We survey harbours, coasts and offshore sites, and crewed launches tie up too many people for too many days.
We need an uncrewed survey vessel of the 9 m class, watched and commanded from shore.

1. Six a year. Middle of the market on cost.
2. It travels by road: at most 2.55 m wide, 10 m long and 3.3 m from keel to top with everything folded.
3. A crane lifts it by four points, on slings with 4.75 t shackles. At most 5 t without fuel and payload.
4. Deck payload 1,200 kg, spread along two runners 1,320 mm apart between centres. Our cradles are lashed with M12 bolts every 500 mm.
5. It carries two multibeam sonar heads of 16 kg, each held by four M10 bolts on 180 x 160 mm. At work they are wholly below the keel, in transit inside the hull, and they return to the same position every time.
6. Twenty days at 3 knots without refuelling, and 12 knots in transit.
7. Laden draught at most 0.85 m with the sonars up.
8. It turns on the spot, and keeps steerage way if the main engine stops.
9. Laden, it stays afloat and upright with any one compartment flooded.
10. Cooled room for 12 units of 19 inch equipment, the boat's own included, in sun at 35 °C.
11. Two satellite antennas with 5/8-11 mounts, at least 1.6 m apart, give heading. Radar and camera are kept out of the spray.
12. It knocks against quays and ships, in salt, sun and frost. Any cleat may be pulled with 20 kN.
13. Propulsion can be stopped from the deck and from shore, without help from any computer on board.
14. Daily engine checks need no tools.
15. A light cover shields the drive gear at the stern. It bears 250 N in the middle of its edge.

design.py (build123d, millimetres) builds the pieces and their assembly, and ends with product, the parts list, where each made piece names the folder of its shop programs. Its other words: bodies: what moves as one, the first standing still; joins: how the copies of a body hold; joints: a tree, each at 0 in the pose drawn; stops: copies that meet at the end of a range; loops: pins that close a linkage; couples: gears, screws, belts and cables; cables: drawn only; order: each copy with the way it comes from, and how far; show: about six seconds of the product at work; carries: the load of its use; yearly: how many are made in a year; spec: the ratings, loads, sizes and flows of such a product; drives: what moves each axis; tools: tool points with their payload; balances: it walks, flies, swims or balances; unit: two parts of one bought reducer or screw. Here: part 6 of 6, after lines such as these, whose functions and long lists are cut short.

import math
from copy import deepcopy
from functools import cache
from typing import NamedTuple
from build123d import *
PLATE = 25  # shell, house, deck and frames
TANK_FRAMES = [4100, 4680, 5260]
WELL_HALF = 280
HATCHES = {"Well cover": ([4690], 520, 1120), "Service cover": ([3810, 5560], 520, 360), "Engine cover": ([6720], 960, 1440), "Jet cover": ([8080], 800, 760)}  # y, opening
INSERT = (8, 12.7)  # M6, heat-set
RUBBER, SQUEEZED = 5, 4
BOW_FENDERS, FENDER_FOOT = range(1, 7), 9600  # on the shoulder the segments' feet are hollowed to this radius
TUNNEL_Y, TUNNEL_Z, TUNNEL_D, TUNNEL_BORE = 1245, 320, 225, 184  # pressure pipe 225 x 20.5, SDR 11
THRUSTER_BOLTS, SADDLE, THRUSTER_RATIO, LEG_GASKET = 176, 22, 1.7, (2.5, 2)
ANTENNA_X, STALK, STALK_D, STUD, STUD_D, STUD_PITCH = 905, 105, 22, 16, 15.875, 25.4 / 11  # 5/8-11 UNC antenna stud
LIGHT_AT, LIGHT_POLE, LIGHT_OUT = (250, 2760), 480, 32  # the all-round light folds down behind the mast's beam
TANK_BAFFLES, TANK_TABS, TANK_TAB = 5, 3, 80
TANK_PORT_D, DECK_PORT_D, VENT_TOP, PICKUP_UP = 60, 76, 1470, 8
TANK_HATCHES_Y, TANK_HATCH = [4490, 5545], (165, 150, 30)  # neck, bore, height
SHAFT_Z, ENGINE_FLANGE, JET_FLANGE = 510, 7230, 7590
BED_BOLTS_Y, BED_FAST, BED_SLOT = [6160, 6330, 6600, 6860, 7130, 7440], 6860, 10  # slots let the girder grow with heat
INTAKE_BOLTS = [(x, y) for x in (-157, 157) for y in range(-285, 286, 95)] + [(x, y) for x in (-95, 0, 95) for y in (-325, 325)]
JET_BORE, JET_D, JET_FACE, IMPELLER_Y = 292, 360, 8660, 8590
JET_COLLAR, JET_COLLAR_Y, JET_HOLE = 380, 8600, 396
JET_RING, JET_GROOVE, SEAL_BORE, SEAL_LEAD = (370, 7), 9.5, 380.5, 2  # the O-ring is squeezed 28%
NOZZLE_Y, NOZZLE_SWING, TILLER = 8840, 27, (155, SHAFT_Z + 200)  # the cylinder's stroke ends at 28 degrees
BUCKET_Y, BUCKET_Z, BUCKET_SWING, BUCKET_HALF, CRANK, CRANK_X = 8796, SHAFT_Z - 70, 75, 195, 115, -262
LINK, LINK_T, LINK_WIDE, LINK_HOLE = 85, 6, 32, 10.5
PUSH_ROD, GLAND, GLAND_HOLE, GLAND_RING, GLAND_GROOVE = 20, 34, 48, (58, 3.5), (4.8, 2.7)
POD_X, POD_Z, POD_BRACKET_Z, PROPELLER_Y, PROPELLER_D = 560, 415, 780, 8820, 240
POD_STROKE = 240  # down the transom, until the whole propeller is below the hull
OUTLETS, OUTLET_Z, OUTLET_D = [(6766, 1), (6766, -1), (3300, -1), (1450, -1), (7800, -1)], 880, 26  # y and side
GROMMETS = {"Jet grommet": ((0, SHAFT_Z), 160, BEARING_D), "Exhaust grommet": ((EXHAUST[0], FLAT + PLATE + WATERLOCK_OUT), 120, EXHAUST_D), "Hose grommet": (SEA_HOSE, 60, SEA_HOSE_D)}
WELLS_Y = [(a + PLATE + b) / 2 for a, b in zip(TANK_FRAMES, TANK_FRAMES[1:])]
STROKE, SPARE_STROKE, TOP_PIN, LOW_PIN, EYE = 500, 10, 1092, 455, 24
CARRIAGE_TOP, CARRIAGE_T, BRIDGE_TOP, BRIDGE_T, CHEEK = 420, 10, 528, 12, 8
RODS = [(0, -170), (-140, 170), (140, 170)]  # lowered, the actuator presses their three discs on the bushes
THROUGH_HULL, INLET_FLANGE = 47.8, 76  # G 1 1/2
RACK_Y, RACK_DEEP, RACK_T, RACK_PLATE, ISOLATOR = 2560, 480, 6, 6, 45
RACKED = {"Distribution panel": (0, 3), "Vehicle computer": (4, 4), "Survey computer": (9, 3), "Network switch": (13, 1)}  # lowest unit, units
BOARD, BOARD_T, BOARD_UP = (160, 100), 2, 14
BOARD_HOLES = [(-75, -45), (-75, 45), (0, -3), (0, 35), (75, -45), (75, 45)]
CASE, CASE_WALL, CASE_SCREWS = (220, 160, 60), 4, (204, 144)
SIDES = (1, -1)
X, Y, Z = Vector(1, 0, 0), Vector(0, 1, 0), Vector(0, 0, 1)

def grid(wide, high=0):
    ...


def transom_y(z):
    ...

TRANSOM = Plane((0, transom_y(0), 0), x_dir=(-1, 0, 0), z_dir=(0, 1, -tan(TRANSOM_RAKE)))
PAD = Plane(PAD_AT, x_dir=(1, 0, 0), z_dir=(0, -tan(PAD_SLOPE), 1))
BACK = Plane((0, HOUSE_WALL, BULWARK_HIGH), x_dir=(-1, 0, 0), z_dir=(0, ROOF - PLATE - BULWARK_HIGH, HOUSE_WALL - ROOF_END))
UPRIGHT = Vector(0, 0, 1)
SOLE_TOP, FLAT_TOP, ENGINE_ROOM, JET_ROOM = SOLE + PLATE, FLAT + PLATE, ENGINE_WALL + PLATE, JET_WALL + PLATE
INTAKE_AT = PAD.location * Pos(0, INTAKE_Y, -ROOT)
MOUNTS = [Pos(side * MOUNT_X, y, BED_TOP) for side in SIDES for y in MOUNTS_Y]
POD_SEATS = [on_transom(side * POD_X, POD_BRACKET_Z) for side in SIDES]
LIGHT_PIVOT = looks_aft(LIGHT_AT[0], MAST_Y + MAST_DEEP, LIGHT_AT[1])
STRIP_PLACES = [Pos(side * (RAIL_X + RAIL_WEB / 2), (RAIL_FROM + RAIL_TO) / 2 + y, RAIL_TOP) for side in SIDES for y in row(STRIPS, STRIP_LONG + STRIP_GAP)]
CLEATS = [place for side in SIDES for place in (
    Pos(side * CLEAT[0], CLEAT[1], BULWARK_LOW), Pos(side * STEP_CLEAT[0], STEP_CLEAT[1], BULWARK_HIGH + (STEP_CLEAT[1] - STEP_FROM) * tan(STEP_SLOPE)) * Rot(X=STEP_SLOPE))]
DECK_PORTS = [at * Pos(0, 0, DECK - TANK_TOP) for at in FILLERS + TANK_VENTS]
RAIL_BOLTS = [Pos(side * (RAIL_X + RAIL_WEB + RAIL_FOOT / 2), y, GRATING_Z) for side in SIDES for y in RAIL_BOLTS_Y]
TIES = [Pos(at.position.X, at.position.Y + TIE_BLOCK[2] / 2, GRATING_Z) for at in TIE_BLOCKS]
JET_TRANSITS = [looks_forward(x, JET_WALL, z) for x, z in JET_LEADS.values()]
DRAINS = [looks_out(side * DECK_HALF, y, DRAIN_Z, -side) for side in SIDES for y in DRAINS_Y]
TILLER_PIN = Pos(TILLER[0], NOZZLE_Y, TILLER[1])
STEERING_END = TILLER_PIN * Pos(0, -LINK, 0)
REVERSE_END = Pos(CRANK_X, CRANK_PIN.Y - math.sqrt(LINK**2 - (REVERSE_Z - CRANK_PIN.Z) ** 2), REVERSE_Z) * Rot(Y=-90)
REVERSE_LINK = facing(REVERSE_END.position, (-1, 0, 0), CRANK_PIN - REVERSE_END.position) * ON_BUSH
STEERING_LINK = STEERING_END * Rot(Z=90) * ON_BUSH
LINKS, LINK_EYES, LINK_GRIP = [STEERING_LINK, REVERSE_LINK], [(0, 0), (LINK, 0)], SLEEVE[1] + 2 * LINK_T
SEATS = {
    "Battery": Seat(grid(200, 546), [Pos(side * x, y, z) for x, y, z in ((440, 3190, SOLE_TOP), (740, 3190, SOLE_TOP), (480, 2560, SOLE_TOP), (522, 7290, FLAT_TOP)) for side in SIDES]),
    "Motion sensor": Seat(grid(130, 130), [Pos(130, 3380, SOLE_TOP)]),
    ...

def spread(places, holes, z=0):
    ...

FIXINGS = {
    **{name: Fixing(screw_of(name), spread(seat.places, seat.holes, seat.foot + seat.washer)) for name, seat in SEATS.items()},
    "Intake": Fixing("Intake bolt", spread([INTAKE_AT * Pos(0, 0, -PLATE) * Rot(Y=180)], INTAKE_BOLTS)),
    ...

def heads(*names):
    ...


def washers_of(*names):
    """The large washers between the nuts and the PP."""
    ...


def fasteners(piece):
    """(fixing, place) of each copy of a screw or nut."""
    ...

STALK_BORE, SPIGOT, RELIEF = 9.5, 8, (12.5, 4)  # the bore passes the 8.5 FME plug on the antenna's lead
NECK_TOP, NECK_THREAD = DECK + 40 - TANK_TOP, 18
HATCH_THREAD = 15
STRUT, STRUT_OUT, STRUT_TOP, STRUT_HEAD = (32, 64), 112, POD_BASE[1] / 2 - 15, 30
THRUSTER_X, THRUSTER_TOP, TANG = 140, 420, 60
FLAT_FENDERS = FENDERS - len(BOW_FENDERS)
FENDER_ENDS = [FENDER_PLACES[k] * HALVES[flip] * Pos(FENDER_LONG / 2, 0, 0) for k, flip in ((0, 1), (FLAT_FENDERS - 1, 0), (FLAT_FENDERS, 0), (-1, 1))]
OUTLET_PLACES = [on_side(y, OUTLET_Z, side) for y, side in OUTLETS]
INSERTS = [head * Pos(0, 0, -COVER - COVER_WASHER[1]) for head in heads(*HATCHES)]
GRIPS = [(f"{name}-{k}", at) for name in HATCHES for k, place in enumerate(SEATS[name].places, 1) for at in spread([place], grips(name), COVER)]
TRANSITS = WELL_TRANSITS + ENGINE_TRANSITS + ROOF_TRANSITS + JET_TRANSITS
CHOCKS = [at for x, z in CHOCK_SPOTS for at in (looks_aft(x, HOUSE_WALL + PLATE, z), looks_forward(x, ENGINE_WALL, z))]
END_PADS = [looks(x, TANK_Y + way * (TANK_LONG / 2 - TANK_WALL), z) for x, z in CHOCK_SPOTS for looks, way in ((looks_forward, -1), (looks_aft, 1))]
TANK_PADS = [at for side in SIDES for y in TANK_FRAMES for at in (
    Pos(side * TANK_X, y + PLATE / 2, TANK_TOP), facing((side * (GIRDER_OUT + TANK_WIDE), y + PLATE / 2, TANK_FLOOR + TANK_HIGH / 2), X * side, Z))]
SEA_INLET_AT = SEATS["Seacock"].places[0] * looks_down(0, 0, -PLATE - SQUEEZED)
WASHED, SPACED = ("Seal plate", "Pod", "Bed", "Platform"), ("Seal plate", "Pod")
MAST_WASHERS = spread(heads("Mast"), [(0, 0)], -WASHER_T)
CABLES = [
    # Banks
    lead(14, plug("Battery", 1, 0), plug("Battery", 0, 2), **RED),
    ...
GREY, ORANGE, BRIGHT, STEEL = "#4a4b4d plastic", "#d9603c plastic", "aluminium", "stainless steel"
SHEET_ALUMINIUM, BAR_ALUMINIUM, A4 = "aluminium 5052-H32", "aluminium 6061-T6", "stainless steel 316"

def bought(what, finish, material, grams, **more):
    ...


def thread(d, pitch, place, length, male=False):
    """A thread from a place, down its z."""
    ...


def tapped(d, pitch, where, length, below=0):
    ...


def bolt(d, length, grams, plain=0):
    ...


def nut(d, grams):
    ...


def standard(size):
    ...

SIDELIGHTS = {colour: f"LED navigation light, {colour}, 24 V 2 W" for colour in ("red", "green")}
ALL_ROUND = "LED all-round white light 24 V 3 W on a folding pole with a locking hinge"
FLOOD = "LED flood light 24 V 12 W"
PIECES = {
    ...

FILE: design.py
    "Float switch": bought("high-water alarm switch 24 V 1 A in a guard", "white plastic", "ABS", 150),
    "Stop receiver": bought("remote emergency stop receiver 24 V 6 W, UHF and Iridium, with heartbeat watchdog and two 6 A safety relays", "yellow plastic", "PC", 900),
    "Stop aerial": bought("low UHF and Iridium aerial, deck mount", "black plastic", "ASA", 250),
    "Inverter": bought("inverter 24 V to 230 V 3 kW with residual-current breaker", "blue paint", SHEET_ALUMINIUM, 19000),
    "Climate unit": bought("air-cooled marine air conditioner 230 V 600 W", "white paint", SHEET_ALUMINIUM, 32000),
    "Fuse block": bought("covered fuse block 24 V 200 A", "black plastic", "PA6-GF30", 900),
    "Distribution panel": bought("19 inch breaker panel, 3 U, 12 V, 24 V and 230 V", "black paint", "steel DC01", 14000),
    "Vehicle computer": bought("19 inch vehicle computer with dual-antenna GNSS compass, 4 U, 24 V 100 W", "black paint", "steel DC01", 18000),
    "Survey computer": bought("19 inch survey computer, 3 U, 230 V 250 W", "black paint", "steel DC01", 15000),
    "Network switch": bought("19 inch network switch, 1 U, 24 V 150 W, of which 120 W is power over Ethernet", "black paint", "steel DC01", 4500),
    "Isolator": bought("rubber isolator M10, 40 kg", "black paint", "mild steel S235", 450, threads=tapped(10, 1.5, [Pos(0, 0, ISOLATOR)], 28)),
    "Controller case": bought("die-cast enclosure 220 x 160 x 64 with glands", "grey paint", "aluminium A380", 1000,
                              threads=tapped(3, 0.5, spread([Pos(0, 0, BOARD_UP)], BOARD_HOLES), 9) + tapped(4, 0.7, spread([Pos(0, 0, CASE[2])], grid(*CASE_SCREWS)), 15)),
    "Controller lid": bought("lid with gasket for the die-cast enclosure", "grey paint", "aluminium A380", 370),
    "Stop button": bought("emergency stop box with rear cable entry, two break contacts 24 V 6 A", "red plastic", "ABS", 140),
    "Port light": bought(SIDELIGHTS["red"], "black plastic", "ASA", 80),
    "Red lens": bought(SIDELIGHTS["red"], "#f01010 plastic", "PC", 25),
    "Starboard light": bought(SIDELIGHTS["green"], "black plastic", "ASA", 80),
    "Green lens": bought(SIDELIGHTS["green"], "#10b040 plastic", "PC", 25),
    "Light base": bought(ALL_ROUND, "black plastic", "PA6-GF30", 150),
    "Light pole": bought(ALL_ROUND, "black paint", BAR_ALUMINIUM, 220),
    "White lens": bought(ALL_ROUND, "white plastic", "PC", 40),
    "Flood light": bought(FLOOD, "black paint", "aluminium A380", 450),
    "Flood lens": bought(FLOOD, "clear", "PC", 70),
    "Air fan": bought("ignition-proof duct fan 24 V 150 W, 540 m3/h, with a shutter that closes when it stops", "white plastic", "ABS", 1400),
    "House fan": bought("ignition-proof battery room fan 24 V 5 W, 60 m3/h, with speed signal", "white plastic", "ABS", 500),
    "House vent": bought("water-trap air inlet 100 mm with salt filter and float valve", "#4a4b4d plastic", "ASA", 700),
    "Mist eliminator": bought("vane mist eliminator 700 x 150 x 70 with drain channel", "#4a4b4d paint", BAR_ALUMINIUM, 3200),
    "Duct drain": bought("duckbill drain for a 25 hole", "black rubber", "rubber EPDM", 12),
    "Damper": bought("fire damper 400 x 100, held open by a 24 V 5 W motor, shut by a spring", STEEL, A4, 3500),
    "Bilge pump": bought("automatic bilge pump 24 V 80 W with non-return valve", "white plastic", "ABS", 1400),
    "Skin fitting": bought("skin fitting 3/4 inch", STEEL, A4, 180, threads=[thread(OUTLET_D, 1.814, Pos(0, 0, -5), 40, male=True)]),
    "Fitting nut": bought("back nut 3/4 inch", "black plastic", "PA6-GF30", 12, threads=[thread(OUTLET_D, 1.814, Pos(0, 0, 12), 12)]),
    "Seacock": bought("flanged seacock 1 1/2 inch with sealed motor 24 V 15 W, position switches and hand override", "bronze", "phosphor bronze", 4000, threads=[thread(THROUGH_HULL, 2.309, Pos(0, 0, 36), 36)]),
    "Sea inlet": bought("through-hull fitting G 1 1/2", "bronze", "phosphor bronze", 450, threads=[thread(THROUGH_HULL, 2.309, Pos(0, 0, -5), PLATE + SQUEEZED + 25, male=True)]),
    "Strainer": bought("raw water strainer 38 mm", "grey plastic", "PP", 3500),
    "Waterlock": bought("exhaust waterlock 100 mm", "black plastic", "PP", 9000),
    "Gooseneck": bought("exhaust gooseneck 100 mm with bracket", "black plastic", "PP", 3500),
    "Exhaust outlet": bought("transom exhaust outlet 100 mm with non-return flap", STEEL, A4, 1400),
    "Fuel filter": bought("diesel filter and water separator", "white paint", "aluminium A380", 3200),
    "Fuel valve": bought("motorised diesel tank selector valve 24 V 10 W for feed and return, shut by a spring", "brass", "brass CW617N", 1800),
    "Tank filler": bought("weld-on filler neck, bore 50", BRIGHT, BAR_ALUMINIUM, 450, threads=[thread(TANK_PORT_D, 2, Pos(0, 0, NECK_TOP), NECK_THREAD + 4, male=True)]),
    "Filler cap": bought("filler cap M60 x 2 with seal", "black paint", BAR_ALUMINIUM, 160, threads=[thread(TANK_PORT_D, 2, Pos(0, 0, NECK_TOP), NECK_THREAD)]),
    "Tank pickup": bought("weld-on tank pickup with anti-siphon valve and return pipe", BRIGHT, BAR_ALUMINIUM, 800),
    "Tank vent": bought("weld-on tank air pipe, bore 32, with ball float and flame screen", BRIGHT, BAR_ALUMINIUM, 1100),
    "Level sender": bought("fuel level sender 24 V 1 W in a weld-on boss", BRIGHT, BAR_ALUMINIUM, 600),
    "Tank hatch": bought("weld-on tank inspection neck, bore 150", BRIGHT, BAR_ALUMINIUM, 450, threads=[thread(TANK_HATCH[0], 3, Pos(0, 0, TANK_HATCH[2]), HATCH_THREAD + 6, male=True)]),
    "Hatch lid": bought("screw lid M165 x 3 with FKM seal", BRIGHT, BAR_ALUMINIUM, 750, threads=[thread(TANK_HATCH[0], 3, Pos(0, 0, TANK_HATCH[2]), HATCH_THREAD)]),
    "Quick hatch": bought("weld-in watertight hatch 800 x 700, hinged, with two dogs and a stay", BRIGHT, BAR_ALUMINIUM, 14000),
    "Grip": bought("weld-in recessed lifting grip 140 x 80", BRIGHT, "aluminium A356", 300),
    "Inspection plate": bought("watertight deck inspection plate 210 x 380 with latched lid", "grey plastic", "ASA", 900),
    "Deck grommet": bought("pipe grommet for a 76 hole and a 60 pipe", "black rubber", "rubber NBR", 70),
    "Jet grommet": bought("bulkhead grommet for a 160 hole and a 140 pipe", "black rubber", "rubber NBR", 190),
    "Exhaust grommet": bought("bulkhead grommet for a 120 hole and a 100 hose", "black rubber", "rubber EPDM", 130),
    "Hose grommet": bought("bulkhead grommet for a 60 hole and a 38 hose", "black rubber", "rubber EPDM", 65),
    "Transit": bought("split cable transit plug for a 50 hole", "black rubber", "rubber EPDM", 50),
    "Jet ring": {"bought": "ORING {}x{}".format(*JET_RING), "finish": "black rubber", "material": "rubber NBR"},
    "Gland ring": {"bought": "ORING {}x{}".format(*GLAND_RING), "finish": "black rubber", "material": "rubber NBR"},
    "Radome tape": bought("self-adhesive closed-cell foam tape 9 x 3", "black foam", "foam", 20),
    "Eye bush": bought("flanged plain bush 16 x 18 x 17, flange 24, plastic", "dark grey plastic", "filled pa6 with solid lubricant", 1.6),
    "Bush washer": bought("stainless large washer ISO 7093 M6", STEEL, A4, 3),
    "Cover washer": bought("stainless penny washer M6 x 25 x 2", STEEL, A4, 7),
    "Anode": bought("zinc disc anode 70 x 20", "zinc", "zinc", 530),
    "Extinguisher": bought("automatic engine room extinguisher 6 kg with bracket and discharge switch", "red paint", "mild steel S235", 11000),
    "Door": bought("watertight access hatch 560 x 480", "#4a4b4d paint", BAR_ALUMINIUM, 9000),
    "Cleat": bought("deck cleat 200 mm", STEEL, A4, 1500),
    "Grating": bought("moulded GRP deck grating, mesh 40 x 40, 25 x 1296 x 1508", "#d5dbdd plastic", "PP-GF30", 27000),
    "Engine grating": bought("moulded GRP deck grating, mesh 40 x 40, 25 x 1296 x 747, notched", "#d5dbdd plastic", "PP-GF30", 13400),
    "Short grating": bought("moulded GRP deck grating, mesh 40 x 40, 25 x 1296 x 650, notched", "#d5dbdd plastic", "PP-GF30", 12000),
    # Machine screws are set with thread locker. Bolts through wetted metal are bedded in sealant, and fittings above the water on butyl tape; neither is drawn
    "Tapping screw": standard("TAPPING 6.3x19"),
    "Small tapping screw": standard("TAPPING 4.2x16"),
    "Long tapping screw": standard("TAPPING 6.3x25"),
    "Radome screw": standard("TAPPING 4.8x19"),
    "Intake bolt": standard("ISO10642 M10x70"),
    "Strip screw": standard("ISO10642 M5x20"),
    "Tailpipe screw": standard("ISO4762 M8x30"),
    "Cap screw": standard("ISO4762 M8x25"),
    "Wing screw": bought("stainless wing screw M8 x 25 with collar", STEEL, A4, 22, threads=[thread(8, 1.25, Pos(), 25, male=True)]),
    "Guard screw": standard("ISO4762 M8x16"),
    "Cleat screw": standard("ISO10642 M12x90"),
    "Cover screw": standard("ISO4762 M6x20"),
    "Insert": bought("knurled heat-set insert M6 x 12.7, 8.7 over the knurl, for an 8.0 hole", "brass", "brass C360", 3, threads=[thread(6, 1, Pos(), INSERT[1])]),
    "Rack screw": standard("ISO4762 M6x12"),
    "Lid screw": standard("ISO4762 M4x16"),
    "Board screw": standard("ISO7045 M3x8"),
    "Short bolt": bolt(10, 30, 33),
    "Mount bolt": bolt(10, 20, 27),
    "Bed bolt": bolt(10, 60, 52, 34),
    "Cylinder bolt": bolt(10, 40, 39, 14),
    "Bolt": bolt(10, 45, 42, 19),
    "Long bolt": bolt(10, 50, 45, 24),
    "Rail bolt": bolt(10, 70, 58, 44),
    "Nut": nut(10, 13),
    "Pin bolt": bolt(12, 55, 72, 25),
    "Pin nut": nut(12, 21),
    "Lug bolt": bolt(16, 65, 155, 27),
    "Tie bolt": bolt(16, 80, 180, 42),
    "Block bolt": bolt(16, 120, 240, 82),
    "Post bolt": bolt(16, 170, 320, 126),
    "Large nut": nut(16, 48),
}
# Threads that the shop cuts
PIECES["Antenna stalk"]["threads"] = [thread(STUD_D, STUD_PITCH, Pos(0, 0, STALK + STUD + RELIEF[1]), STUD, male=True)]


def named(piece, *numbers):
    return [f"{piece}-{n}" for n in numbers]


def first(piece, count):
    return named(piece, *range(1, count + 1))


def each(name):
    return first(name, len(SEATS[name].places))


def kit(piece, fixing):
    """(copy, place) of the screws or nuts of one fixing."""
    return [(f"{piece}-{k}", place) for k, (name, place) in enumerate(fasteners(piece), 1) if name == fixing]


def screws(fixing, part=0, parts=1):
    found = [copy for copy, _ in kit(FIXINGS[fixing].screw, fixing)]
    return found[part * len(found) // parts:(part + 1) * len(found) // parts]


def nuts(fixing, part=0, parts=1):
    found = [copy for copy, _ in kit(FIXINGS[fixing].nut, fixing)]
    return found[part * len(found) // parts:(part + 1) * len(found) // parts]


def share(piece, count, k):
    """The kth lot of so many copies."""
    return first(piece, count * (k + 1))[-count:]


def beside(piece, fixings, name, skip=0):
    """Of a piece that goes with each bolt of the fixings, the copies for one of them."""
    return first(piece, skip + len(heads(*fixings[:fixings.index(name) + 1])))[-len(heads(name)):]


def washers(name):
    return beside("Rail washer", WASHED, name, len(RAIL_BOLTS))


DRAWN_OUT = {"Intake bolt": 75, "Bed bolt": 65, "Long bolt": 55, "Bolt": 50, "Cylinder bolt": 45, "Rail bolt": 75, "Pin bolt": 60, "Lug bolt": 70, "Tie bolt": 85, "Block bolt": 125, "Post bolt": 175,
             "Cleat screw": 95, "Small tapping screw": 75, "Long tapping screw": 130, "Nut": 20}


def put(names, way=UPRIGHT, travel=1500):
    return {"put": [names] if isinstance(names, str) else names, "from": [round(v, 5) for v in Vector(way)], "travel": travel}


def by_paths(paths):
    """Steps for (copy, path) pairs: those with the same path go in together."""
    ways = {}
    for copy, path in paths:
        ways.setdefault(tuple(tuple(round(v, 3) for v in move) for move in path), []).append(copy)
    return [{"put": names, "path": [list(move) for move in path]} for path, names in ways.items()]


def fasten(*fixings, part=0, parts=1, then=None):
    """Steps that drive the screws of the fixings, then their nuts, each along its own axis. then(place) gives the further way out of a tight spot."""
    steps = []
    for name in fixings:
        wanted = screws(name, part, parts) + nuts(name, part, parts)
        for piece in filter(None, (FIXINGS[name].screw, FIXINGS[name].nut)):
            steps += by_paths((copy, [Plane(place).z_dir * DRAWN_OUT.get(piece, 32), *(then(place.position) if then else ())]) for copy, place in kit(piece, name) if copy in wanted)
    return steps

def round_the_jet(at):
    """The way out from the transom's inner face: from under the jet's barrel first to the side, then up."""
    beneath = at.Z < SHAFT_Z and abs(at.X) < JET_HOLE / 2
    return [] if at.Y > transom_y(at.Z) else [Vector(math.copysign(80, at.X), 0, 20)] * beneath + [Z * 1200]


def sideways(by):
    """A way out toward the nearer side (or inboard, if negative), then up."""
    return lambda at: [X * (by * math.copysign(1, at.X)), Z * 1200]


def seat(*names, travel=120, also=None, then=None):
    """Steps that set each copy on its seat and screw it down."""
    steps = []
    for name in names:
        for k, place in enumerate(SEATS[name].places, 1):
            steps.append(put([f"{name}-{k}", *([f"{also}-{k}"] if also else [])], Plane(place).z_dir, travel))
        steps += fasten(name, then=then)
    return steps


def seat_first(name, count):
    """The same for the first so many copies."""
    where = SEATS[name].places
    return [step for k in range(count) for step in (put(f"{name}-{k + 1}", Plane(where[k]).z_dir, 120), *fasten(name, part=k, parts=len(where)))]


def outboard(port, starboard=None, travel=1300):
    return [put(port if starboard else f"{port}-1", X, travel), put(starboard or f"{port}-2", -X, travel)]


def both(name, travel=1300):
    return outboard(f"Port {name}-1", f"Starboard {name}-1", travel)


def group(name, steps, way=UPRIGHT, travel=1500):
    return [{"group": name, "steps": steps}, put(f"@{name}", way, travel)]


def tank_fittings(k):
    return [*(f"{name}-{k + 1}" for name in ("Tank filler", "Tank vent", "Tank pickup", "Level sender")), *share("Tank hatch", 2, k)]


def tank_pads(k):
    """(copy, place) of the pads that are glued to a tank."""
    return [(f"{piece}-{n}", at) for piece, where in (("Tank pad", TANK_PADS), ("End pad", END_PADS)) for n, at in enumerate(where, 1) if at.position.X * SIDES[k] > 0]


def tank(k):
    return group(f"tank {k + 1}", [{"put": [f"Tank body-{k + 1}"]}, put(share("Tank end", 2, k) + share("Tank baffle", TANK_BAFFLES, k), travel=650), put(f"Tank lid-{k + 1}", travel=50),
                                   put(tank_fittings(k), travel=650), put(share("Hatch lid", 2, k), travel=30), *[put(pad, Plane(at).z_dir, 20) for pad, at in tank_pads(k)]])


def elevator(k):
    """Built on the bench, and lowered through the well's hatch."""
    one, half, count = k + 1, {"part": k, "parts": 2}, len(RODS)
    cradle = [{"put": [f"Carriage-{one}"]}, put(share("Carriage lug", 2, k), travel=60), put(f"Sonar-{one}", -Z, 60), *fasten("Sonar", **half), put(f"Anode-{one}", travel=30), *fasten("Anode", **half),
              put(share("Guide rod", count, k), travel=40), *fasten("Guide rod", **half)]
    return group(f"elevator {one}", [
        {"put": [f"Bridge-{one}"]}, put(share("Elevator beam", 2, k), travel=60), put(share("Guide bush", count, k), travel=100), put(share("Bush washer", 4 * count, k), travel=80), *fasten("Guide bush", **half),
        put([f"Actuator-{one}", f"Actuator rod-{one}"], -Z, 700), *fasten("Top pin", **half), *group(f"cradle {one}", cradle, -Z, 700), *fasten("Low pin", **half),
        put(share("Stop disc", count, k), travel=30), *fasten("Stop disc", **half)], travel=1100)


def bed(k, hand):
    """The angle is laid on its girder, the spacers and washers go in from outboard."""
    out, count = X * SIDES[k], len(BED_BOLTS_Y)
    return [put(f"{hand} bed-1"), *by_paths((copy, [out * 100, Z * 1200]) for copy in share("Bed spacer", count, k)),
            *by_paths((copy, [out * 100, Z * 1200]) for copy in washers("Bed")[k * count:(k + 1) * count])]


def topside(k, hand):
    """House side and bulwark are welded together from inside, and then go on as one."""
    return group(f"{hand.lower()} topside", [{"put": [f"{hand} house side-1"]}, put(f"{hand} bulwark-1", (0, 1, -1), 100)], (SIDES[k], -0.3, 0.05), 400)


def fenders_of(k):
    return share("Fender", FLAT_FENDERS, k) + share("Bow fender", len(BOW_FENDERS), k)


def doublers(k):
    """Each with its cleat bar, from the deck."""
    return [step for n, name in enumerate(("Stern doubler", "Step doubler"), 2 * k) for step in group(f"doubler {n + 1}", [
        {"put": [f"{name}-{k + 1}"]}, put(f"Cleat bar-{n + 1}", -Plane(CLEATS[n]).z_dir, 30), *fasten("Cleat bar", part=n, parts=len(CLEATS))], X * -SIDES[k], 200)]


def cap(k, name):
    """It comes in from the deck, under the lean of the house side. Then its cleats."""
    return [{"put": [name], "path": [[-2.5 * SIDES[k], 0, 0], [0, 0, 20], [-300 * SIDES[k], 0, 0], [0, 0, 900]]},
            *(put(copies_, Plane(CLEATS[n]).z_dir, 50) for n in (2 * k, 2 * k + 1) for copies_ in (share("Cleat bush", 2, n), f"Cleat-{n + 1}")), *fasten("Cleat", part=k, parts=2)]


def linkage(k, fixing, *way):
    """Bushes and sleeves into the eyes, a link on each side, and the bolts. way leads out from under the bucket."""
    axis = Plane(LINKS[k]).z_dir
    return [*({"put": named(piece, 2 * k + 1, 2 * k + 2), "path": [list(move) for move in (axis * 22, *way)]} for piece in ("Eye bush", "Sleeve")),
            *({"put": [f"Link-{2 * k + n}"], "path": [list(move) for move in (axis * by, *way)]} for n, by in ((1, -2), (2, 2))), *fasten(fixing, then=lambda at: way)]


def plugged(*numbers):
    return [put(f"Transit-{k}", Plane(TRANSITS[k - 1]).z_dir, 40) for k in numbers]


def by_door(at, lift):
    """The way out of the finished house from its sole: to the lane beside the rack, up, across and aft through the door."""
    x = math.copysign(LANE[0], at.X)
    return [move for move in (Z * lift, X * (x - at.X), Y * min(LANE[1] - at.Y, 0), Z * (LANE[2] - at.Z - lift), X * -x, Y * 1500) if move.length]


LANE = (440, 2900, 1700)
INNER_BULWARKS = ["Vented bulwark-1", "Inner bulwark-1"]
DUCT_PLATES = ("Air weir", "Air sill", "Duct end")
AFT = TRANSOM.z_dir
FRAMES = [f"{kind} frame {letter}" for kind, letters in (("Tank", "ABC"), ("Engine", "ABD")) for letter in letters]
ROOM = ["Collision bulkhead-1", "Room frame A-1", "Room frame B-1", "Room frame C-1", "House wall-1"]
ARCHES = ["Arch A-1", "Arch B-1", "Arch C-1"]
COAMINGS = [*first("Side coaming", 2), "Front coaming-1", "Back coaming-1", *first("Front post", 2), *first("Back post", 4)]
COVERS = [(copy, copy.replace("cover", "gasket")) for name in HATCHES for copy in each(name)]
WASHERS = first("Rail washer", len(RAIL_BOLTS + washers_of(*WASHED) + MAST_WASHERS))
MAST_SPACERS = first("Bed spacer", len(heads("Bed", "Mast")))[-len(MAST_WASHERS):]
WELDED_IN = [(f"Grip-{k}", lid) for k, (lid, _) in enumerate(GRIPS, 1)] + [("Quick hatch-1", "Engine cover-1")]
WELL_WALLS = [*first("Well wall", 2), "Aft well wall-1"]
MAST = [{"put": ["Mast face-1"]}, put("Mast arch-1", Y, 250), put(first("Mast flank", 2), Y, 250), put(first("Mast foot", 2), Y, 250), put("Mast top-1", Z, 50),
        put("Mast back-1", Y, 50), put(first("Antenna stalk", 2), Z, 50)]
ORDER = [
    # Framing and shell
    {"put": ["Fore keel-1"]}, put(ROOM, travel=1100), put("Tunnel-1", travel=900), put("Well wall-1", Y, 100), *both("well side", 900), put(["Well wall-2", "Aft well wall-1"]),
    put("Aft keel-1", -Z, 300), put("Engine wall-1", travel=1200), *outboard("Girder", travel=950),
    *outboard([f"{name}-1" for name in FRAMES], [f"{name}-2" for name in FRAMES], 200), put("Keel pad-1", -Z, 300), put("Transom-1", AFT, 200), put("Intake block-1"), put(["Intake ramp-1", "Intake lip-1"], PAD.z_dir, 60),
    *both("bottom"), *both("strake", 400), *both("side", 400), put("Stem guard-1", (0, -1, -1), 400), put(first("Sensor seat", 2)), put(first("Sensor cap", 2)),
    put(first("Ledge", 4), travel=800), *seat("Nut bar"), *bed(0, "Port"), *bed(1, "Starboard"), *fasten("Bed", then=lambda at: [X * math.copysign(60 * (abs(at.X) > WELL_HALF), at.X), Z * 1200]),
    *seat_first("Bilge pump", 4), *seat_first("Float switch", 2), put("Sole-1"), put([*first("Tank sole", 2), "Peak flat-1"]), {"put": ["Peak foam-1", "Fore foam-1", "Aft foam-1"], "in_place": "poured"},
    # Tanks
    put(first("Chock", len(CHOCKS))), *tank(0), *tank(1), put(first("Tank beam", 6), travel=200), put(first("Conduit", 2), Y, 2420), *plugged(*range(1, 10)),
    put(first("Tie bush", 8), Y, 28), put(first("Tie block", 2), travel=200), put(first("Tie plate", 2), -Y, 50), *fasten("Wall block"),
    put(first("Sounder gasket", 2), -Z, 150), put(first("Echo sounder", 2), -Z, 250), put(first("Sounder nut", 2), travel=70),
    *seat("Seacock"), put("Inlet gasket-1", Plane(SEA_INLET_AT).z_dir, 60), put("Sea inlet-1", Plane(SEA_INLET_AT).z_dir, 70),
    # Jet and stern gear
    put("Intake frame-1", -PAD.z_dir, 50), put("Intake gasket-1"), put(first("Intake spacer", len(INTAKE_BOLTS)), PAD.z_dir, 60),
    {"put": ["Jet intake-1", "Impeller-1"], "path": [list(AFT * -220), [0, 0, 1000]]}, *fasten("Intake"),
    put("Jet ring-1", AFT, 250), put("Transom gasket-1", AFT, 250), put(beside("Spacer", SPACED, "Seal plate"), AFT, 40), put("Seal plate-1", AFT, 250),
    *by_paths((copy, [AFT * -20, *round_the_jet(at.position)]) for copy, at in zip(washers("Seal plate"), washers_of("Seal plate"))), *fasten("Seal plate", then=round_the_jet),
    put(named("Anode", 3, 4), AFT, 30), *fasten("Stern anode"),
    *[step for k in (1, 2) for step in group(f"cylinder {k}", [{"put": [f"Cylinder-{k}", f"Push rod-{k}"]}, {"put": [f"Gland ring-{k}"], "path": [list(AFT * 6), [0, 250, 0]]}], -Y, 260)],
    *fasten("Cylinder"), put(["Tailpipe-1", "Nozzle-1", "Bucket-1"], Y, 250), *fasten("Tailpipe"), *linkage(0, "Steering link", Y * 300), *linkage(1, "Reverse link", Y * 300),
    put(first("Pod gasket", 2), AFT, 50), put(beside("Spacer", SPACED, "Pod"), AFT, 40), *[put([f"Pod bracket-{k}", f"Pod-{k}", f"Pod propeller-{k}"], AFT, 100) for k in (1, 2)],
    put(washers("Pod"), -AFT, 20), *fasten("Pod"), *seat("Exhaust outlet"),
    *group("platform", [{"put": ["Platform-1"]}, put(first("Platform gusset", 2), (0, 1, -1), 100)], AFT, 100), put(washers("Platform"), -AFT, 20), *fasten("Platform"), *seat("Pod box"),
    # The jet wall is lowered ahead of the jet's flange, slid aft over it, centred on the jet and welded all round. The flats come down between the conduits' ends
    {"put": ["Jet wall-1"], "path": [[0, JET_FLANGE - JET_ROOM - 2, 0], [0, 0, 1200]]}, *by_paths((f"{hand} flat-1", [Z * 200, X * by, Z * 1000]) for hand, by in (("Port", -500), ("Starboard", 845))),
    put([f"{name}-1" for name in GROMMETS], -Y, 60), *plugged(*range(13, len(TRANSITS) + 1)), put(["Bilge pump-5", "Float switch-3"], travel=900),
    *fasten("Bilge pump", part=4, parts=5), *fasten("Float switch", part=2, parts=3),
    # Engine room. The engine is set down 5 forward of its place, levelled, and slid aft onto the drive shaft's pilot
    put("Service panel-1", Y, 100), *fasten("Service panel"), *seat("Fuse block", "Fuel filter", "Fuel valve", "Extinguisher"), *seat("Shutdown box", then=lambda at: [Y * 60, Z * 1200]),
    {"put": ["Drive shaft-1"], "path": [[0, -10, 0], [0, 0, 1500]]}, *fasten("Jet flange", then=sideways(100)),
    {"group": "engine", "steps": [{"put": ["Engine-1", "Engine flange-1"]}, put(first("Engine mount", len(MOUNTS)), -Z, 60), *fasten("Engine")]}, {"put": ["@engine"], "path": [[0, -5, 0], [0, 0, 1500]]},
    *fasten("Engine flange", then=sideways(100)), *fasten("Mount", then=sideways(70)), put("Shaft guard-1"), *fasten("Shaft guard"),
    *seat("Start battery", "Power pack", "Strainer", "Waterlock"), put(named("Battery", 7, 8), travel=800), *fasten("Battery", part=3, parts=4),
    *[step for k, at in enumerate(OUTLET_PLACES, 1) for step in (put(f"Skin fitting-{k}", Plane(at).z_dir, 80), put(f"Fitting nut-{k}", -Plane(at).z_dir, 55))],
    # Equipment room
    put(["Thruster leg-1", "Leg gasket-1", "Thruster pinion-1", "Thruster propeller-1"], X, 700), put(["Thruster motor-1", "Thruster rotor-1"]), *fasten("Thruster"), *seat("Isolator"),
    *group("rack", [{"put": ["Rack base-1"]}, put(first("Rack side", 2), travel=50), put("Rack top-1", travel=50)]), *fasten("Rack", then=lambda at: [Y * 480, Z * 1200]),
    put([f"{name}-1" for name in RACKED], Y, 420), *fasten(*RACKED, "Earth"), *seat("Motion sensor", "Climate unit", travel=900),
    *seat("Contactor box", "Inverter", "Stop receiver", "Controller case"), put("Controller board-1", -Y, 80), *fasten("Board"), put("Controller lid-1", -Y, 30), *fasten("Controller lid"),
    # Deck, house and fenders
    *[step for k, post in enumerate(first("Post", 2))
      for step in group(post.lower(), [{"put": [post]}, put(share("Tie bush", 4, k + 2), Y, 30), put(f"Tie block-{k + 3}", Y, 50), put(f"Tie block-{k + 5}", -Y, 50), *fasten("Post block", part=k, parts=2)], travel=800)],
    put(first("Side beam", 4), travel=200), put(ARCHES),
    *group("deck", [{"put": ["Deck-1"]}, put(["Port rail-1", "Starboard rail-1", *first("Standpipe", 2), *first("Insert", len(INSERTS))], travel=50),
                    *seat("Nut plate"), put(first("Rail spacer", len(RAIL_BOLTS)), travel=60), put(WASHERS[:len(RAIL_BOLTS)], travel=20), *fasten("Rail"), *seat("Air fan", "Damper", "Gooseneck")], travel=1000),
    put(first("Tie spacer", len(TIES)), travel=60), put(first("Tie washer", len(TIES)), travel=20), *fasten("Tie"),
    # The deck's edge is welded to bulwarks and house sides from above, all round, before the inner bulwarks and their caps shut the seam in
    *topside(0, "Port"), *topside(1, "Starboard"), put(first("Stern eye", 2), AFT, 100),
    *outboard([f"{name}-2" for name in DUCT_PLATES], [f"{name}-1" for name in DUCT_PLATES], 200), *doublers(0), *doublers(1), *outboard(*INNER_BULWARKS[::-1], 60), *cap(0, "Port cap-1"), *cap(1, "Starboard cap-1"),
    put("House front-1", (0, -1, 1), 200), {"group": "mast", "steps": MAST},
    *group("roof", [{"put": ["Roof-1"]}, put([*COAMINGS, *named("Standpipe", 3, 4, 5), *first("Cowl cheek", 2)], travel=120), put("Air cowl-1", travel=120), *plugged(10, 11, 12), put("@mast", travel=100),
                    put(MAST_SPACERS, -Z, 40), put(WASHERS[-len(MAST_WASHERS):], -Z, 20), *fasten("Mast"), *seat("House fan")], travel=200), put("House back-1", BACK.z_dir, 100),
    *outboard(fenders_of(0), fenders_of(1), 150), *[put(f"Fender end-{k}", Plane(at).x_dir + Plane(at).z_dir, 100) for k, at in enumerate(FENDER_ENDS, 1)],
    # Fitting out
    *elevator(0), *elevator(1), *fasten("Bridge"), put(first("Deck grommet", len(DECK_PORTS)), travel=350), put(first("Filler cap", 2), travel=30), *seat("Inspection plate", "Mist eliminator", "House vent"),
    *[put(f"Duct drain-{k}", Plane(at).z_dir, 40) for k, at in enumerate(DRAINS, 1)],
    *[step for lid, foam in COVERS for step in group(lid.lower(), [{"put": [lid]}, put([fitting for fitting, on in WELDED_IN if on == lid], travel=50), put(foam, -Z, 20)], travel=150)],
    put(first("Cover washer", len(INSERTS)), travel=20), *fasten(*HATCHES),
    *outboard(named("Lifting lug", 1, 2), named("Lifting lug", 3, 4), 60), *fasten("Lifting lug"),
    put([*first("Grating", 2), *first("Engine grating", 2), "Short grating-1"], travel=300), *fasten("Grating", "Engine grating"), put(first("Wear strip", len(STRIP_PLACES)), travel=50), *fasten("Wear strip"),
    put(["Light base-1", "Light pole-1", "White lens-1"], Y, 120), *fasten("Light base"), *seat("Lookout camera"),
    *seat("Port light", also="Red lens"), *seat("Starboard light", also="Green lens"), *seat("Flood light", also="Flood lens"), *seat("Stop button"),
    put(first("Antenna", 2), travel=40),
    *[{"put": [f"Battery-{k}"], "path": [list(move) for move in by_door(SEATS["Battery"].places[k - 1].position, 40)]} for k in (3, 4, 1, 2, 5, 6)],
    *[step for k in range(3) for step in fasten("Battery", part=k, parts=4, then=lambda at: by_door(at, 280))],
    *seat("Radar shelf", "Radar", "Camera", "Transponder", "Modem", "VHF aerial", "Radio aerial", "Stop aerial", "Door"), *group("radome", [{"put": ["Radome-1"]}, put("Radome tape-1", -Z, 20)], travel=600), *fasten("Radome"),
]


def welds(piece, *others):
    return [[piece, other, "weld"] for other in others]


def side_welds(hand, k):
    """The extrusion welds of one side of the hull. A frame touches sloping plate along one edge, and the bead fills the wedge."""
    bottom, strake, side, well, flat, bulwark, cap, house = (f"{hand} {name}-1" for name in ("bottom", "strake", "side", "well side", "flat", "bulwark", "cap", "house side"))
    frames, girder, inner = [f"{name}-{k}" for name in FRAMES], f"Girder-{k}", INNER_BULWARKS[k - 1]
    fenders, chocks = fenders_of(k - 1), share("Chock", len(CHOCKS) // 2, k - 1)
    return [
        *welds(bottom, "Fore keel-1", "Aft keel-1", "Keel pad-1", "Transom-1", "Tunnel-1", "Engine wall-1", "Jet wall-1", *ROOM, *frames, well, girder, strake, f"Sensor seat-{k}", *WELL_WALLS[::2]),
        *welds(side, "Fore keel-1", "Transom-1", "Engine wall-1", "Jet wall-1", *ROOM, *frames, "Peak flat-1", strake, bulwark, house, *fenders),
        *welds(well, "House wall-1", "Engine wall-1", *frames[:3], *WELL_WALLS, *named("Tank beam", k, k + 2, k + 4), *named("Ledge", k, k + 2), "Deck-1"), *welds(f"Sensor seat-{k}", f"Sensor cap-{k}"),
        *welds(strake, "Fore keel-1", "Transom-1", "Engine wall-1", "Jet wall-1", *ROOM, *frames),
        *welds(girder, "Engine wall-1", "Jet wall-1", "Transom-1", *frames[3:]), *welds(flat, "Engine wall-1", "Jet wall-1", *frames[3:5], f"Post-{k}"), *welds(f"Conduit-{k}", "House wall-1", "Engine wall-1"),
        *welds(f"Tank sole-{k}", well, "House wall-1", "Engine wall-1", *frames[:3], *chocks), *welds("House wall-1", *chocks[::2]), *welds("Engine wall-1", *chocks[1::2]),
        *[[f"Tank beam-{k + 2 * n}", frames[n], "weld"] for n in range(3)], *([beam_, frame, "weld"] for beam_, frame in zip((f"Post-{k}", f"Side beam-{k}", f"Side beam-{k + 2}"), frames[3:])),
        *welds("Deck-1", *frames[3:], f"Post-{k}", f"Standpipe-{k}"),  # over the tanks, where no extruder reaches, the deck only lies on its beams
        ["Roof-1", f"Standpipe-{k + 2}", "weld"], *welds(f"Cowl cheek-{k}", "Roof-1", "Air cowl-1"),
        *welds(bulwark, "Deck-1", "Jet wall-1", "Transom-1", cap, house, f"Stern eye-{k}"), *welds(inner, "Deck-1", "House wall-1", cap),
        *[[f"{plate}-{k}", other, "weld"] for plate in DUCT_PLATES for other in ("Deck-1", bulwark, inner)],
        *welds(f"Stern doubler-{k}", bulwark, inner), *welds(f"Step doubler-{k}", bulwark, inner),
        *welds(house, "Deck-1", "House front-1", "Roof-1", "House back-1", "House wall-1", "Collision bulkhead-1", *ARCHES),
        [f"Fender end-{2 * k - 1}", fenders[0], "weld"], [f"Fender end-{2 * k}", fenders[FLAT_FENDERS - 1], "weld"],
    ]


def metal_welds(k):
    """TIG welds in aluminium, of the first or the second of each pair."""
    plates = share("Tank end", 2, k - 1) + share("Tank baffle", TANK_BAFFLES, k - 1)
    return [*welds(f"Tank body-{k}", *plates), *welds(f"Tank lid-{k}", f"Tank body-{k}", *plates, *tank_fittings(k - 1)),
            *welds(("Mast face-1", "Mast back-1")[k - 1], "Mast arch-1", "Mast top-1", *first("Mast flank", 2), *first("Mast foot", 2)), *welds("Mast top-1", f"Antenna stalk-{k}", f"Mast flank-{k}"),
            *welds(f"Bridge-{k}", *share("Elevator beam", 2, k - 1)),
            *welds(f"Carriage-{k}", *named("Carriage lug", 2 * k - 1, 2 * k)), *welds(f"Rack side-{k}", "Rack base-1", "Rack top-1"), *welds("Platform-1", f"Platform gusset-{k}")]


JOINS = [
    *side_welds("Port", 1), *side_welds("Starboard", 2), *metal_welds(1), *metal_welds(2), *[[fitting, lid, "weld"] for fitting, lid in WELDED_IN],
    *welds("Fore keel-1", *ROOM, "Tunnel-1", "Well wall-1", "Stem guard-1"), *welds("Aft keel-1", "Aft well wall-1", "Engine wall-1", "Keel pad-1"), *welds("Keel pad-1", "Jet wall-1", "Intake block-1", "Transom-1"),
    *welds("Intake ramp-1", "Keel pad-1", "Intake block-1"), *welds("Intake lip-1", "Keel pad-1", "Intake block-1"),
    *welds("Sole-1", *ROOM[1:]), *[[arch_, frame, "weld"] for arch_, frame in zip(ARCHES, ROOM[1:])], *welds("Deck-1", "House wall-1", "Engine wall-1", "Jet wall-1", "Transom-1", *first("Side beam", 4), *WELL_WALLS[::2]),
    *welds("Roof-1", "House front-1", "House back-1", *ARCHES, *COAMINGS, "Standpipe-5", "Air cowl-1"), *welds("House back-1", "House wall-1"), *welds("Peak flat-1", "Collision bulkhead-1"),
    *[[insert, "Deck-1", "press"] for insert in first("Insert", len(INSERTS))],  # knurled, and set with heat
    *[[f"Transit-{k}", wall_, "press"] for k, wall_ in enumerate(["House wall-1"] * 2 + ["Well wall-1"] * 2 + ["Well wall-2"] * 2 + ["Engine wall-1"] * 3 + ["Roof-1"] * 3 + ["Jet wall-1"] * len(JET_TRANSITS), 1)],
    ["Jet ring-1", "Jet intake-1", "press"], *[[f"Gland ring-{k}", f"Cylinder-{k}", "press"] for k in (1, 2)],
    *[[grommet, "Deck-1", "press"] for grommet in first("Deck grommet", len(DECK_PORTS))], *[[f"{name}-1", "Jet wall-1", "press"] for name in GROMMETS],
    *[[f"Duct drain-{k}", INNER_BULWARKS[at.position.X < 0], "press"] for k, at in enumerate(DRAINS, 1)],
    *[[bush, eye, "press"] for bush, eye in zip(first("Eye bush", 4), ("Push rod-1", "Nozzle-1", "Push rod-2", "Bucket-1"))],
    *[[foam, lid, "glue"] for lid, foam in COVERS], ["Radome tape-1", "Radome-1", "glue"],
    *[[pad, under, "glue"] for k in range(2) for (pad, _), under in zip(tank_pads(k), [f"Tank lid-{k + 1}", f"Tank body-{k + 1}"] * len(TANK_FRAMES) + share("Tank end", 2, k)[::SIDES[k]] * 2)],
    # The sealed lamps come with their lenses bonded on
    *[[f"{lamp_} light-{k}", f"{colour} lens-{k}", "glue"] for lamp_, colour, k in (("Port", "Red", 1), ("Starboard", "Green", 1), ("Flood", "Flood", 1), ("Flood", "Flood", 2))],
    ["Light pole-1", "White lens-1", "glue"],
]


def carriage(k):
    half = (k, 2)
    return [f"Carriage-{k + 1}", f"Sonar-{k + 1}", f"Actuator rod-{k + 1}", f"Anode-{k + 1}", *share("Carriage lug", 2, k), *share("Guide rod", len(RODS), k), *share("Stop disc", len(RODS), k),
            *screws("Sonar", *half), *screws("Anode", *half), *screws("Guide rod", *half), *screws("Stop disc", *half), *screws("Low pin", *half), *nuts("Low pin", *half)]


def link_body(k, fixing):
    return [*named("Link", 2 * k + 1, 2 * k + 2), *named("Sleeve", 2 * k + 1, 2 * k + 2), *screws(fixing), *nuts(fixing)]


def joint(name, kind, on, moves, at, axis, **more):
    return {"name": name, "type": kind, "on": on, "moves": moves, "at": list(Vector(at)), "axis": list(Vector(axis)), **more}


def drive(name, fixed, moving, rated, peak, speed, **more):
    return {"joint": name, "by": [fixed, moving], "rated": rated, "peak": peak, "speed": speed, **more}


product = {
    "name": "Uncrewed survey vessel",
    "yearly": 6,
    "pieces": PIECES,
    "bodies": {
        "hull": ["Fore keel-1"],
        "shaft line": ["Engine flange-1", "Drive shaft-1", "Impeller-1", *screws("Engine flange"), *screws("Jet flange")],
        "nozzle": ["Nozzle-1", "Eye bush-2"],
        "steering rod": ["Push rod-1", "Eye bush-1"],
        "steering link": link_body(0, "Steering link"),
        "bucket": ["Bucket-1", "Eye bush-4"],
        "reverse rod": ["Push rod-2", "Eye bush-3"],
        "reverse link": link_body(1, "Reverse link"),
        "port strut": ["Pod-1"],
        "starboard strut": ["Pod-2"],
        "port propeller": ["Pod propeller-1"],
        "starboard propeller": ["Pod propeller-2"],
        "bow propeller": ["Thruster propeller-1"],
        "thruster rotor": ["Thruster rotor-1", "Thruster pinion-1"],
        "fore carriage": carriage(0),
        "aft carriage": carriage(1),
        "light pole": ["Light pole-1", "White lens-1"],
    },
    "joins": JOINS,
    "joints": [
        joint("impeller", "hinge", "hull", "shaft line", (0, IMPELLER_Y, SHAFT_Z), Y),
        joint("steering", "hinge", "hull", "nozzle", (0, NOZZLE_Y, SHAFT_Z), Z, range=[-NOZZLE_SWING, NOZZLE_SWING]),
        joint("steering rod", "slide", "hull", "steering rod", STEERING_END.position, Y),
        joint("steering link", "hinge", "steering rod", "steering link", STEERING_LINK.position, Z),
        joint("reverse", "hinge", "hull", "bucket", (0, BUCKET_Y, BUCKET_Z), X, range=[-BUCKET_SWING, 0]),
        joint("reverse rod", "slide", "hull", "reverse rod", REVERSE_END.position, Y),
        joint("reverse link", "hinge", "reverse rod", "reverse link", REVERSE_LINK.position, X),
        joint("port lift", "slide", "hull", "port strut", (POD_SEATS[0] * Pos(0, 0, SQUEEZED + STRUT_OUT)).position, -TRANSOM.y_dir, range=[0, POD_STROKE]),
        joint("starboard lift", "slide", "hull", "starboard strut", (POD_SEATS[1] * Pos(0, 0, SQUEEZED + STRUT_OUT)).position, -TRANSOM.y_dir, range=[0, POD_STROKE]),
        joint("port pod", "hinge", "port strut", "port propeller", (POD_X, PROPELLER_Y, POD_Z), Y),
        joint("starboard pod", "hinge", "starboard strut", "starboard propeller", (-POD_X, PROPELLER_Y, POD_Z), Y),
        joint("bow thruster", "hinge", "hull", "bow propeller", (THRUSTER_X, TUNNEL_Y, TUNNEL_Z), X),
        joint("thruster rotor", "hinge", "hull", "thruster rotor", (0, TUNNEL_Y, TUNNEL_Z), Z),
        joint("fore elevator", "slide", "hull", "fore carriage", (0, WELLS_Y[0], CARRIAGE_TOP), -Z, range=[0, STROKE]),
        joint("aft elevator", "slide", "hull", "aft carriage", (0, WELLS_Y[1], CARRIAGE_TOP), -Z, range=[0, STROKE]),
        joint("light", "hinge", "hull", "light pole", (LIGHT_PIVOT * Pos(0, 0, LIGHT_OUT)).position, Y, range=[0, 90], holds_by=["Light base-1", "Light pole-1"]),
    ],
    "loops": [
        {"between": ["steering link", "nozzle"], "at": list(TILLER_PIN.position), "axis": list(Z)},
        {"between": ["reverse link", "bucket"], "at": list((REVERSE_LINK * Pos(LINK, 0, 0)).position), "axis": list(X)},
    ],
    "couples": [{"follows": "thruster rotor", "drive": "bow thruster", "ratio": THRUSTER_RATIO, "between": ["Thruster pinion-1", "Thruster propeller-1"], "unit": True}],
    "stops": [{"joint": name, "at": at, "between": pair} for k, name in enumerate(("fore elevator", "aft elevator"))
              for at, pair in ((0, [f"Actuator rod-{k + 1}", f"Actuator-{k + 1}"]), (STROKE, [f"Stop disc-{len(RODS) * k + 1}", f"Guide bush-{len(RODS) * k + 1}"]))]
    + [{"joint": name, "at": at, "between": [f"Pod-{k}", f"Pod bracket-{k}"]} for k, name in enumerate(("port lift", "starboard lift"), 1) for at in (0, POD_STROKE)]
    + [{"joint": "light", "at": at, "between": ["Light pole-1", "Light base-1"]} for at in (0, 90)],
    # Jet: 169 kW at 3115 rpm. Cylinders: 120 bar on 490 mm2 of annulus, at cranks of 155 and 115, less at the ends of the swing
    "drives": [
        drive("impeller", "Engine-1", "Engine flange-1", 518, 600, 18690),
        drive("steering", "Cylinder-1", "Push rod-1", 370, 520, 30, brake=True),
        drive("reverse", "Cylinder-2", "Push rod-2", 320, 440, 30, brake=True),
        drive("port pod", "Pod-1", "Pod propeller-1", 18, 24, 8700),
        drive("starboard pod", "Pod-2", "Pod propeller-2", 18, 24, 8700),
        drive("port lift", "Pod bracket-1", "Pod-1", 1500, 1500, 20, brake=True),
        drive("starboard lift", "Pod bracket-2", "Pod-2", 1500, 1500, 20, brake=True),
        drive("bow thruster", "Thruster motor-1", "Thruster rotor-1", 9, 12, 18000),
        drive("fore elevator", "Actuator-1", "Actuator rod-1", 2500, 2500, 15, brake=True),
        drive("aft elevator", "Actuator-2", "Actuator rod-2", 2500, 2500, 15, brake=True),
    ],
    "tools": [{"on": f"Carriage-{k}", "at": [0, y, CARRIAGE_TOP], "payload_kg": 40} for k, y in enumerate(WELLS_Y, 1)],
    "balances": True,  # it floats
    "carries": [{"on": first("Wear strip", len(STRIP_PLACES)), "newtons": 11800}],
    # 12 V, 110 Ah start battery and 12 V alternator: starter and engine controller, 400 A on 70 mm2, both poles wired.
    # 24 V house bank (four batteries) and thruster bank (two) in the house, pod bank (two) in the engine room; the 24 V 140 A alternator charges all through the fuse block.
    # Contactor box, 500 A: a fuse and a contactor for the thruster (170 A peak, 70 mm2); fuses only for the inverter (125 A), the distribution panel (40 A) and the link to
    #   the fuse block (175 A at each end, two 70 mm2 cores, alone in the starboard conduit). It gives 460 A at most.
    # Pod box, 400 A: a fuse and a contactor each for both pods (160 A peak and 5 A for the lift, 50 mm2 twin with CAN cores, in free air) and the power pack (35 A).
    #   The pod bank's three leads are 150 mm2 with 105 C insulation, which bear 370 A in an engine room against 365 A at peak.
    #   Its feed from the fuse block is limited to 100 A (35 mm2 twin, fused at 125 A); coil lines and CAN reach it from the contactor box.
    # Fuse block, always live: alternator, link, pod box and shutdown box (30 A). The cylinders' position sensors go to the power pack's valves.
    # Shutdown box, on the engine's CAN: it runs the fans (6 A each) while the engine runs or the room is hot, holds the dampers open, reads both level senders and changes
    #   tanks to keep them level. The extinguisher's switch, or a command from shore, stops engine and fans and lets dampers and fuel valve shut; the alarm goes ashore.
    #   It feeds the three aft bilge pumps (4 A each) at all times and reports their running. The float switches of jet room, engine room and tank bay raise an alarm ashore;
    #   the first two also stop the engine and shut the seacock, and the pods take over.
    # Vehicle computer: feeds and reads both GNSS antennas and the motion sensor, on 24 V from the house bank, and passes position, attitude and a time pulse to the
    #   survey computer. CAN to the thruster, and through both boxes to the pods. The inverter's earth is wired to the rack and to the engine, and the seal plate to the jet.
    # Distribution panel: 24 V to vehicle computer, switch, controller board (12 A), stop receiver, flood lights, both house fans and the two forward bilge pumps, 33 A in all.
    #   It reports the running of pumps and fans. The radome's fan runs with the switch. The other runs whenever the banks are connected (they need 3.2 m3/h on boost); if it stops, charging is cut back to float.
    #   230 V, 13 A, to survey computer and climate unit.
    # Controller board: CAN to vehicle computer, engine and power pack; a relay bridge and a position input for each elevator (5 A); the navigation lights; the contactors' coils.
    #   No logic rail leaves it: the position sensors are fed from 24 V through resistors, and read through clamped dividers.
    # Stop button and stop receiver lie in series; each breaks the supply of the coils and of the elevators, and the engine's run line. The receiver has its own aerial,
    #   needs no computer, switch or bus, and opens on a stop from shore, on a lost heartbeat and without power.
    # Sonars and sounders are fed by the survey computer; radar, cameras, transponder and modem by the switch (67 W of its 120). Transponder and modem each have a coax to their aerial.
    "cables": CABLES,
    "order": ORDER,
    "show": [
        {"light": True, "seconds": 0.3},
        {"move": {"light": 90, "port lift": POD_STROKE, "starboard lift": POD_STROKE}, "seconds": 1},
        {"move": {"bow thruster": 720, "port pod": 720, "starboard pod": -720}, "seconds": 1, "steady": True},
        {"move": {"impeller": 720, "steering": NOZZLE_SWING}, "seconds": 1},
        {"move": {"impeller": 1440, "steering": -NOZZLE_SWING}, "seconds": 1},
        {"move": {"impeller": 2160, "steering": 0, "reverse": -BUCKET_SWING}, "seconds": 1},
        {"move": {"fore elevator": STROKE, "aft elevator": STROKE, "port pod": 1800, "starboard pod": 360}, "seconds": 1.8},
    ],
    "spec": {"size": [2500, 9000, 3000], "grams": 4500000, "volts": 24, "ip": 66, "hot": {"Engine-1": 90},
             "flows": [{"of": "sea water", "bar": 3, "in": list((INTAKE_AT * Pos(0, 0, PLATE)).position), "out": [0, NOZZLE_Y, SHAFT_Z], "bore": 40}]},
}
